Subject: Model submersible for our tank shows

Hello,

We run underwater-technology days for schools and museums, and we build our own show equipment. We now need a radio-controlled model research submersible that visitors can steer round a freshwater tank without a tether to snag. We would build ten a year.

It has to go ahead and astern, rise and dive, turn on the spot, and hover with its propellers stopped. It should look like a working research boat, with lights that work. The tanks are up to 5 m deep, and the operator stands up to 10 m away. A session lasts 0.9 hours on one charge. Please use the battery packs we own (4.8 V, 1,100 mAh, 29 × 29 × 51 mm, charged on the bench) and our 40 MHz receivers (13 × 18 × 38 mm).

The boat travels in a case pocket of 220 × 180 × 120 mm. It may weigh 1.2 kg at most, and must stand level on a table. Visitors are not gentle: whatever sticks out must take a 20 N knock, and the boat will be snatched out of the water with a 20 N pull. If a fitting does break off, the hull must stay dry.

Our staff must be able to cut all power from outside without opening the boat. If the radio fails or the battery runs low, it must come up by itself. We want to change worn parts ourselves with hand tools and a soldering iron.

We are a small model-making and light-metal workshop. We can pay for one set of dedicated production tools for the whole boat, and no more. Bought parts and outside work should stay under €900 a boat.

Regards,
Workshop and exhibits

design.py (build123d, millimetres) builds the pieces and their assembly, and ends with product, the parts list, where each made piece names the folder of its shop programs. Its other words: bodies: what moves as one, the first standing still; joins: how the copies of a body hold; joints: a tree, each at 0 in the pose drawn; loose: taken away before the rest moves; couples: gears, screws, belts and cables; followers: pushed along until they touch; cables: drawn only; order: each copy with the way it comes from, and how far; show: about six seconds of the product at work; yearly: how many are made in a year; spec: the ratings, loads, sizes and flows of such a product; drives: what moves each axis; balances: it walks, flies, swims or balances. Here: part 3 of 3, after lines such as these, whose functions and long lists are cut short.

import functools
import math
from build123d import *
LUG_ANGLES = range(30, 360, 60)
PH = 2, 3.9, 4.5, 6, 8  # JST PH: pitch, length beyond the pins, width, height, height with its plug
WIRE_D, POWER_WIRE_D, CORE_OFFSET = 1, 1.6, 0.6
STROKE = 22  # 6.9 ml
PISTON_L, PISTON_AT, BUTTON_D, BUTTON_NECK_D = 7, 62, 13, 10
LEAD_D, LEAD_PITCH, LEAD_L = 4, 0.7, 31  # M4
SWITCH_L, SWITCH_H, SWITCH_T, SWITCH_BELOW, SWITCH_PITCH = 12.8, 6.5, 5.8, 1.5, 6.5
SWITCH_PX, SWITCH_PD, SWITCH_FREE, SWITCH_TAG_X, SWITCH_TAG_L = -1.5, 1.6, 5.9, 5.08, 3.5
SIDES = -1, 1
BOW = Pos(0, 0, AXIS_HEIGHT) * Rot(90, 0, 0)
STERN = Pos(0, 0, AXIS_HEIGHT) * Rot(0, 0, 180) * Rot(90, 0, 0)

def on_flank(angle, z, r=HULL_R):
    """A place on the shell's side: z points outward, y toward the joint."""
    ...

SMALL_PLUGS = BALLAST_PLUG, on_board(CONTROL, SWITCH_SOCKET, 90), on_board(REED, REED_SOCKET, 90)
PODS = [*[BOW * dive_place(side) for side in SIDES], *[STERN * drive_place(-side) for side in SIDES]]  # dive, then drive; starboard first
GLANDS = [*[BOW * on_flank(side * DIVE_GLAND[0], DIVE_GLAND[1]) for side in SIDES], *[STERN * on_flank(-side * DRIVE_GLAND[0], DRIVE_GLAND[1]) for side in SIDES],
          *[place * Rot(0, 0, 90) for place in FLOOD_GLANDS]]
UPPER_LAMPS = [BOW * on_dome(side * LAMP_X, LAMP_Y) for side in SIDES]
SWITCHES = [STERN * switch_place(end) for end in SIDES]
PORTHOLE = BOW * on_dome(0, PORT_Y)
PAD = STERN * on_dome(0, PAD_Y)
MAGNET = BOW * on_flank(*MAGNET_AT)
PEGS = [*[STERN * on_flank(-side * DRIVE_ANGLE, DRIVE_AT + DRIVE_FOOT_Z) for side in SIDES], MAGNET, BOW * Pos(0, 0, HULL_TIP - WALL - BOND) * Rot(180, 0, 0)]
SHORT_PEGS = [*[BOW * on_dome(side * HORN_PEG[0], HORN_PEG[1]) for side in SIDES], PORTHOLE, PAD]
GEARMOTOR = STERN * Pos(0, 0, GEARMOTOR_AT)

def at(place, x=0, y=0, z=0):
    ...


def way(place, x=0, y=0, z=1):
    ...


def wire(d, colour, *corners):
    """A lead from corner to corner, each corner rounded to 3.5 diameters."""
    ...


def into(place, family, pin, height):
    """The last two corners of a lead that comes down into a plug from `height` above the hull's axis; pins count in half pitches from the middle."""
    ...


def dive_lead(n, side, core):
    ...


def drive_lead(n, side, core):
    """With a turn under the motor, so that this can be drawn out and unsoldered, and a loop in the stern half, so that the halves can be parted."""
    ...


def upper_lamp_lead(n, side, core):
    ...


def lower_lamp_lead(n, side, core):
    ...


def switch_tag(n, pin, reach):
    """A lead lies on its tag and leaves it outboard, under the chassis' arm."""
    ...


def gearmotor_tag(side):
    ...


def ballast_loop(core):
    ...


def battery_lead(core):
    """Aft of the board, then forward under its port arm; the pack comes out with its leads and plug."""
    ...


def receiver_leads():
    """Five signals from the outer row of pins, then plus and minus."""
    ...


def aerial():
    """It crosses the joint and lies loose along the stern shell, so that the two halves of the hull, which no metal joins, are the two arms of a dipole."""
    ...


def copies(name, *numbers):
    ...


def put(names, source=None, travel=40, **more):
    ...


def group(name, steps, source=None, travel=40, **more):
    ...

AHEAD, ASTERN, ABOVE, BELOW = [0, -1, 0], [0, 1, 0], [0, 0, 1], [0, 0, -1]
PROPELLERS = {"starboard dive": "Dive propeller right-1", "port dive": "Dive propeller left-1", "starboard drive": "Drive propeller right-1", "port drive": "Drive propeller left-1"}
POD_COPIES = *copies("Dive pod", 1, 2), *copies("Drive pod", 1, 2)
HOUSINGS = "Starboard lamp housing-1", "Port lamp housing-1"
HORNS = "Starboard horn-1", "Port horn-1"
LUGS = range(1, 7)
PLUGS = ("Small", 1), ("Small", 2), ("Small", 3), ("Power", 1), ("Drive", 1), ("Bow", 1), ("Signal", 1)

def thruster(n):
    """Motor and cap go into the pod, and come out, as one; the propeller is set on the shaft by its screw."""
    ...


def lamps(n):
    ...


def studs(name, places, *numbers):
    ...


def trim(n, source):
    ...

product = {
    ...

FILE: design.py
    "joins": [
        # soft-soldered in a jig, before the paint
        *[[copy, "Bow shell-1", "solder"] for copy in (*copies("Threaded block", *LUGS), *copies("Wire gland", 1, 2, 5, 6), *copies("Lamp gland", 1, 2), *copies("Peg", 3, 4), *copies("Short peg", 1, 2, 3),
                                                       "Guard rail-1", *copies("Strut", 1, 2), "Lifting eye-1", "Beacon-1", "Trim basket-1")],
        *[[copy, "Stern shell-1", "solder"] for copy in (*copies("Fork", *LUGS), *copies("Wire gland", 3, 4), *copies("Peg", 1, 2), "Short peg-4",
                                                         "Hatch-1", "Handle-1", "Ladder frame-1", *copies("Ladder stay", 1, 2), "Trim basket-2")],
        *[[copy, "Guard rail-1", "solder"] for copy in copies("Strut", 1, 2)],
        *[[copy, "Ladder frame-1", "solder"] for copy in (*copies("Rung", 1, 2, 3), *copies("Ladder stay", 1, 2))],
        # slow epoxy; the seats cure with the joint screwed shut, so that their stop and the spacers bear together, and the keel weights with the hull on its feet, so that they settle on the keel line
        *[[copy, "Bow shell-1", "glue"] for copy in ("Bow seat-1", "Keel weight-1", *POD_COPIES[:2], *copies("Upper lamp", 1, 2), *HOUSINGS, *HORNS, "Porthole rim-1")],
        *[[copy, "Stern shell-1", "glue"] for copy in ("Stern seat-1", *copies("Keel weight", 2, 3), *POD_COPIES[2:], "Stern pad-1")],
        *[[f"Spacer-{n}", f"Threaded block-{n}", "glue"] for n in LUGS],
        *[[f"LED-{n}", cup, "glue"] for n, cup in enumerate((*copies("Lamp gland", 1, 2), *copies("Reflector", 1, 2)), 1)],
        *[[f"{piece}-{n}", f"{holder}-{n}", "glue"] for piece, holder in (("Upper reflector", "Upper lamp"), ("Lamp potting", "Lamp gland")) for n in (1, 2)],
        *[[f"Reflector-{n}", housing, "glue"] for n, housing in enumerate(HOUSINGS, 1)],
        *[[f"Potting-{n}", f"Wire gland-{n}", "glue"] for n in range(1, 7)],
        ["Dome-1", "Porthole rim-1", "glue"], ["Handwheel-1", "Inlet plug-1", "glue"], ["Battery foam-1", "Bow chassis-1", "glue"],
        ["Receiver-1", "Bow chassis-1", "glue"],  # double-sided tape, which peels off
        *[[f"Pod cap-{n}", pod, "snap"] for n, pod in enumerate(POD_COPIES, 1)],
        *[[copy, f"Hub plug-{n}", "press"] for n, copy in enumerate(PROPELLERS.values(), 1)],  # the knurl is pushed in hot
        ["Plunger nut-1", "Plunger-1", "press"],  # a knurled insert, melted in
        ["Plunger-1", "Syringe piston-1", "snap"],
        *[[f"Diode-{n}", f"Switch terminals-{n}", "solder"] for n in (1, 2)],
        *[[f"{kind} socket-{n}", "Reed board-1" if n == 3 else "Control board-1", "solder"] for kind, n in PLUGS],
        # the plugs hold by their contacts and their own latches, and pull out by hand
        *[[f"{kind} plug-{n}", f"{kind} socket-{n}", "press"] for kind, n in PLUGS],
        ["Servo plug-1", "Receiver-1", "press"],
    ],
    "joints": [
        *[{"name": name, "type": "hinge", "on": "hull", "moves": name, "at": at(pod), "axis": way(pod)} for name, pod in zip(PROPELLERS, PODS)],
        {"name": "ballast", "type": "slide", "on": "hull", "moves": "piston", "at": at(STERN, 0, 0, PISTON_AT), "axis": ASTERN, "range": [-STROKE / 2, STROKE / 2]},
        {"name": "lead screw", "type": "hinge", "on": "hull", "moves": "lead screw", "at": at(GEARMOTOR), "axis": ASTERN},
        *[{"name": name, "type": "slide", "on": "hull", "moves": name, "at": at(place, SWITCH_PX, SWITCH_FREE, SWITCH_T / 2), "axis": way(place, 0, -1, 0), "range": [0, 0.7]}
          for name, place in zip(("full button", "empty button"), SWITCHES)],
        # the magnet clings to the steel shell, and its peg keeps it over the reed switch
        {"name": "magnet", "type": "slide", "on": "hull", "moves": "magnet", "at": at(MAGNET), "axis": way(MAGNET), "range": [0, 40], "loose": True},
    ],
    "couples": [{"follows": "lead screw", "drive": "ballast", "ratio": -360 / LEAD_PITCH, "between": ["Lead screw-1", "Plunger nut-1"]}],
    "followers": [{"joint": name, "between": [f"Switch button-{n}", "Plunger-1"], "toward": -1} for n, name in enumerate(("full button", "empty button"), 1)],
    # Each driver chops its motor's current. A thruster motor is wound for 9 V, to spare its wet brushes, and gets 0.18 A at most, which is its rated 0.7 mN m; it then takes 4.2 V, runs some 2,400 rpm in water and pushes 0.2 N ahead, half of that astern.
    # The gear motor runs 80 rpm on 4.8 V and gives 24 mN m, or 45 at its limit of 0.17 A. The M4 screw is greased, but not the piston; with its washer it takes 0.55 mN m a newton at most, and locks itself.
    "drives": [
        *[{"joint": name, "by": [f"Thruster motor-{n}", f"Thruster shaft-{n}"], "rated": 0.0007, "peak": 0.0008, "speed": 14400} for n, name in enumerate(PROPELLERS, 1)],
        {"joint": "ballast", "by": ["Gear motor-1", "Gear motor shaft-1"], "rated": 43, "peak": 82, "speed": 0.9},
    ],
    "balances": True,
    # The controller runs the dive pair and the drive pair in turn, never together.
    # One rail: the battery, 4.8 V, 0.85 A with one pair and all else at its limit, through the control board's 4 A fuse and 6 A relay. The pack is charged with the hull open, at its own plug.
    # Stop: the magnet on the hull opens the reed switch, which feeds the relay's coil, and the whole rail drops. Taking the magnet off starts the relay, and the controller then holds it in.
    # Fail-safe: when the radio falls silent or the pack reads under 4.2 V, the controller stops the thrusters and empties the syringe, so that the boat rises.
    # A flat pack, or ten minutes of silence, then drops the relay, and only 22 uA flow until the magnet has been on again.
    # Thruster motors: half a DRV8847 each, open when idle, and two leads each through a potted gland to a PH plug. They run wet: tags and solder are lacquered, and they are rinsed and oiled after use.
    # Gear motor: a third DRV8847, through the two limit switches in series, each bridged by a diode so that the piston can back away; the two diodes face opposite ways.
    # Four LEDs, 17 mA each: one transistor, a resistor each, and the bow's PH plug. Receiver: five channels and a filtered supply to one PH plug. Reed switch: two leads between two PH plugs.
    "cables": [
        *[lead(first + n, side, core) for lead, first in ((dive_lead, 0), (drive_lead, 2), (upper_lamp_lead, 0), (lower_lamp_lead, 2)) for n, side in enumerate(SIDES) for core in SIDES],
        wire(WIRE_D, "black", *gearmotor_tag(-1), at(STERN, -8.5, -8, -19), at(STERN, 10, -8, -13), at(STERN, 12, -6, -3), at(STERN, 25, -5, 4), at(STERN, 25, -4, 50), *ballast_loop(1)),
        wire(WIRE_D, "red", *gearmotor_tag(1), at(STERN, 10.5, -3, -3), at(STERN, 22, -3, 3), *switch_tag(0, 1, 5.5)[::-1]),
        wire(WIRE_D, "red", *switch_tag(0, -1, 5), *switch_tag(1, 1, 5)[::-1]),
        wire(WIRE_D, "red", *switch_tag(1, -1, 5), *ballast_loop(-1)),
        *[wire(WIRE_D, "blue", *into(SMALL_PLUGS[2], PH, core, 22.5)[::-1], *into(SMALL_PLUGS[1], PH, core, 22.5)) for core in SIDES],
        *map(battery_lead, SIDES), *receiver_leads(), aerial(),
    ],
    "order": [
        put("Bow shell-1"),
        *[put(f"Threaded block-{n}", way(BOW * on_flank(angle, 0)), 20) for n, angle in zip(LUGS, LUG_ANGLES)],
        *studs("Wire gland", GLANDS, 1, 2, 5, 6), *studs("Lamp gland", UPPER_LAMPS, 1, 2), *studs("Short peg", SHORT_PEGS, 1, 2, 3), *studs("Peg", PEGS, 3), put("Peg-4", ASTERN, 90),
        put("Guard rail-1", AHEAD, 25), put(copies("Strut", 1, 2), ABOVE, 25), put(["Lifting eye-1", "Beacon-1"], ABOVE, 15), put("Trim basket-1", BELOW),
        put("Bow seat-1", ASTERN, 20), put("Keel weight-1", path=[[0, 0, 12], [0, 45, 0]]), put(copies("Spacer", *LUGS), ASTERN, 15),
        *lamps(1), *lamps(2), *[put(horn, way(place), 20) for horn, place in zip(HORNS, SHORT_PEGS)],
        put("Porthole rim-1", way(PORTHOLE), 20), put("Dome-1", way(PORTHOLE), 20),
        *thruster(1), *thruster(2), put([*copies("Potting", 1, 2, 5, 6), *copies("Lamp potting", 1, 2)], in_place="poured"),
        *group("electrics", [
            put("Bow chassis-1"), put("Battery foam-1", ASTERN, 80), put("Receiver-1", [1, 0, 0], 25), put("Servo plug-1", ABOVE, 25),
            *group("reed", [put("Reed board-1"), put("Small socket-3", ABOVE, 15)], ABOVE, 30), put(copies("Board screw", 1, 2), ABOVE),
            *group("control", [put("Control board-1"), put([f"{kind} socket-{n}" for kind, n in PLUGS if n < 3], ABOVE, 15)], ABOVE, 20),
            put(copies("Board screw", 3, 4, 5, 6), ABOVE, 20), put([*copies("Small plug", 2, 3), "Signal plug-1"], ABOVE, 30)], ASTERN, 95),
        put(copies("Chassis screw", 1, 2), ASTERN, 25),
        put("Battery-1", ASTERN, 110), put("Battery keeper-1", ASTERN, 35), put("Keeper screw-1", ASTERN, 25),
        put("Main seal-1", ASTERN, 50), put("Cover band-1", ASTERN, 50),
        put(["Bow plug-1", "Power plug-1", "Drive plug-1", "Small plug-1"], ABOVE, 15),
        *group("stern", [
            put("Stern shell-1"), put("Hatch-1", ASTERN, 20),
            *[put(f"Fork-{n}", way(BOW * on_flank(angle, 0)), 20) for n, angle in zip(LUGS, LUG_ANGLES)],
            *studs("Wire gland", GLANDS, 3, 4), *studs("Peg", PEGS, 1, 2), *studs("Short peg", SHORT_PEGS, 4),
            put("Handle-1", ASTERN, 20), *group("ladder", [put("Ladder frame-1"), put(copies("Rung", 1, 2, 3), ASTERN, 10), put(copies("Ladder stay", 1, 2), AHEAD, 10)], ASTERN, 25),
            put("Trim basket-2", BELOW), put("Stern pad-1", path=[[round(3 * v, 2) for v in way(PAD)], [30, 0, 0]]),
            put("Keel weight-3", AHEAD, 70), put("Stern seat-1", AHEAD, 20), put("Keel weight-2", path=[[0, 0, 12], [0, -45, 0]]),
            *thruster(3), *thruster(4), put(copies("Potting", 3, 4), in_place="poured"),
            *group("ballast", [
                put("Ballast frame-1"), put(["Gear motor-1", "Gear motor shaft-1"], AHEAD, 20), put(copies("Motor screw", 1, 2), ASTERN, 75),
                put("Thrust washer-1", ASTERN, 75), put("Lead screw-1", ASTERN, 75), put("Set screw-1", ABOVE, 20),
                *group("syringe", [put(["Syringe barrel-1", "Syringe piston-1"]), *group("plunger", [put("Plunger-1"), put("Plunger nut-1", AHEAD, 15)], AHEAD, 25)], ASTERN, 50),
                put("Barrel cap-1", ASTERN, 20), put(copies("Cap screw", 1, 2), ASTERN, 20),
                *[step for n in (1, 2) for step in group(f"switch {n}", [put([f"Limit switch-{n}", f"Switch button-{n}", f"Switch terminals-{n}"]), put(f"Diode-{n}", BELOW, 10)], ABOVE, 25)],
                put(copies("Nut plate", 1, 2), [-1, 0, 0], 15), put(copies("Switch washer", 1, 2, 3, 4), ABOVE, 15), put(copies("Switch screw", 1, 2, 3, 4), ABOVE, 25)], AHEAD, 95),
            put(copies("Chassis screw", 3, 4), AHEAD, 25), put("Nozzle seal-1", ASTERN, 15),
            *group("inlet", [put("Inlet plug-1"), put("Handwheel-1", ASTERN, 15)], ASTERN, 15)], ASTERN, 65),
        put(copies("Insulating bush", *LUGS), ASTERN, 15), put(copies("Closing screw", *LUGS), ASTERN, 25),
        # with the pods flooded and the piston at mid-stroke, shims are added, taken off or moved until the boat hovers level
        *trim(1, AHEAD), *trim(2, ASTERN), put(copies("Foot screw", 1, 2, 3, 4), BELOW, 15),
        put("Switch magnet-1", way(MAGNET), 30),
    ],
    "show": [
        {"move": {"magnet": 40}, "seconds": 0.7}, {"light": True, "seconds": 0.5},
        {"move": {"ballast": -STROKE / 2}, "seconds": 1},
        {"move": {"starboard dive": -1080, "port dive": 1080}, "seconds": 1.2, "steady": True},
        {"move": {"starboard drive": -1080, "port drive": 1080}, "seconds": 1.2, "steady": True},
        {"move": {"starboard drive": -1800, "port drive": 360}, "seconds": 0.8, "steady": True},
        {"move": {"ballast": STROKE / 2, "starboard dive": 0, "port dive": 0}, "seconds": 1.4},
    ],
    "spec": {
        "grams": 1070, "volts": 4.8, "watts": 4.1, "run_hours": 0.9,
        # 5 m of water and the piston's friction, on the gear motor's steady torque
        "work": [{"drive": "lead screw", "by": "motor", "out": "ballast", "travel": STROKE, "newtons": 20, "rated": 24}],
        # a hand's knock on what stands out, and the boat snatched up by its eye
        "loads": [*[{"on": copy, "newtons": 20, "way": AHEAD} for copy in ("Ladder frame-1", "Handle-1", "Handwheel-1")], *[{"on": copy, "newtons": 20, "way": ASTERN} for copy in ("Guard rail-1", HORNS[0])],
                  *[{"on": copy, "newtons": 20, "way": BELOW} for copy in ("Dive pod-1", "Drive pod-1")], *[{"on": copy, "newtons": 20, "way": ABOVE} for copy in ("Lifting eye-1", "Handle-1", HOUSINGS[0])]],
    },
}
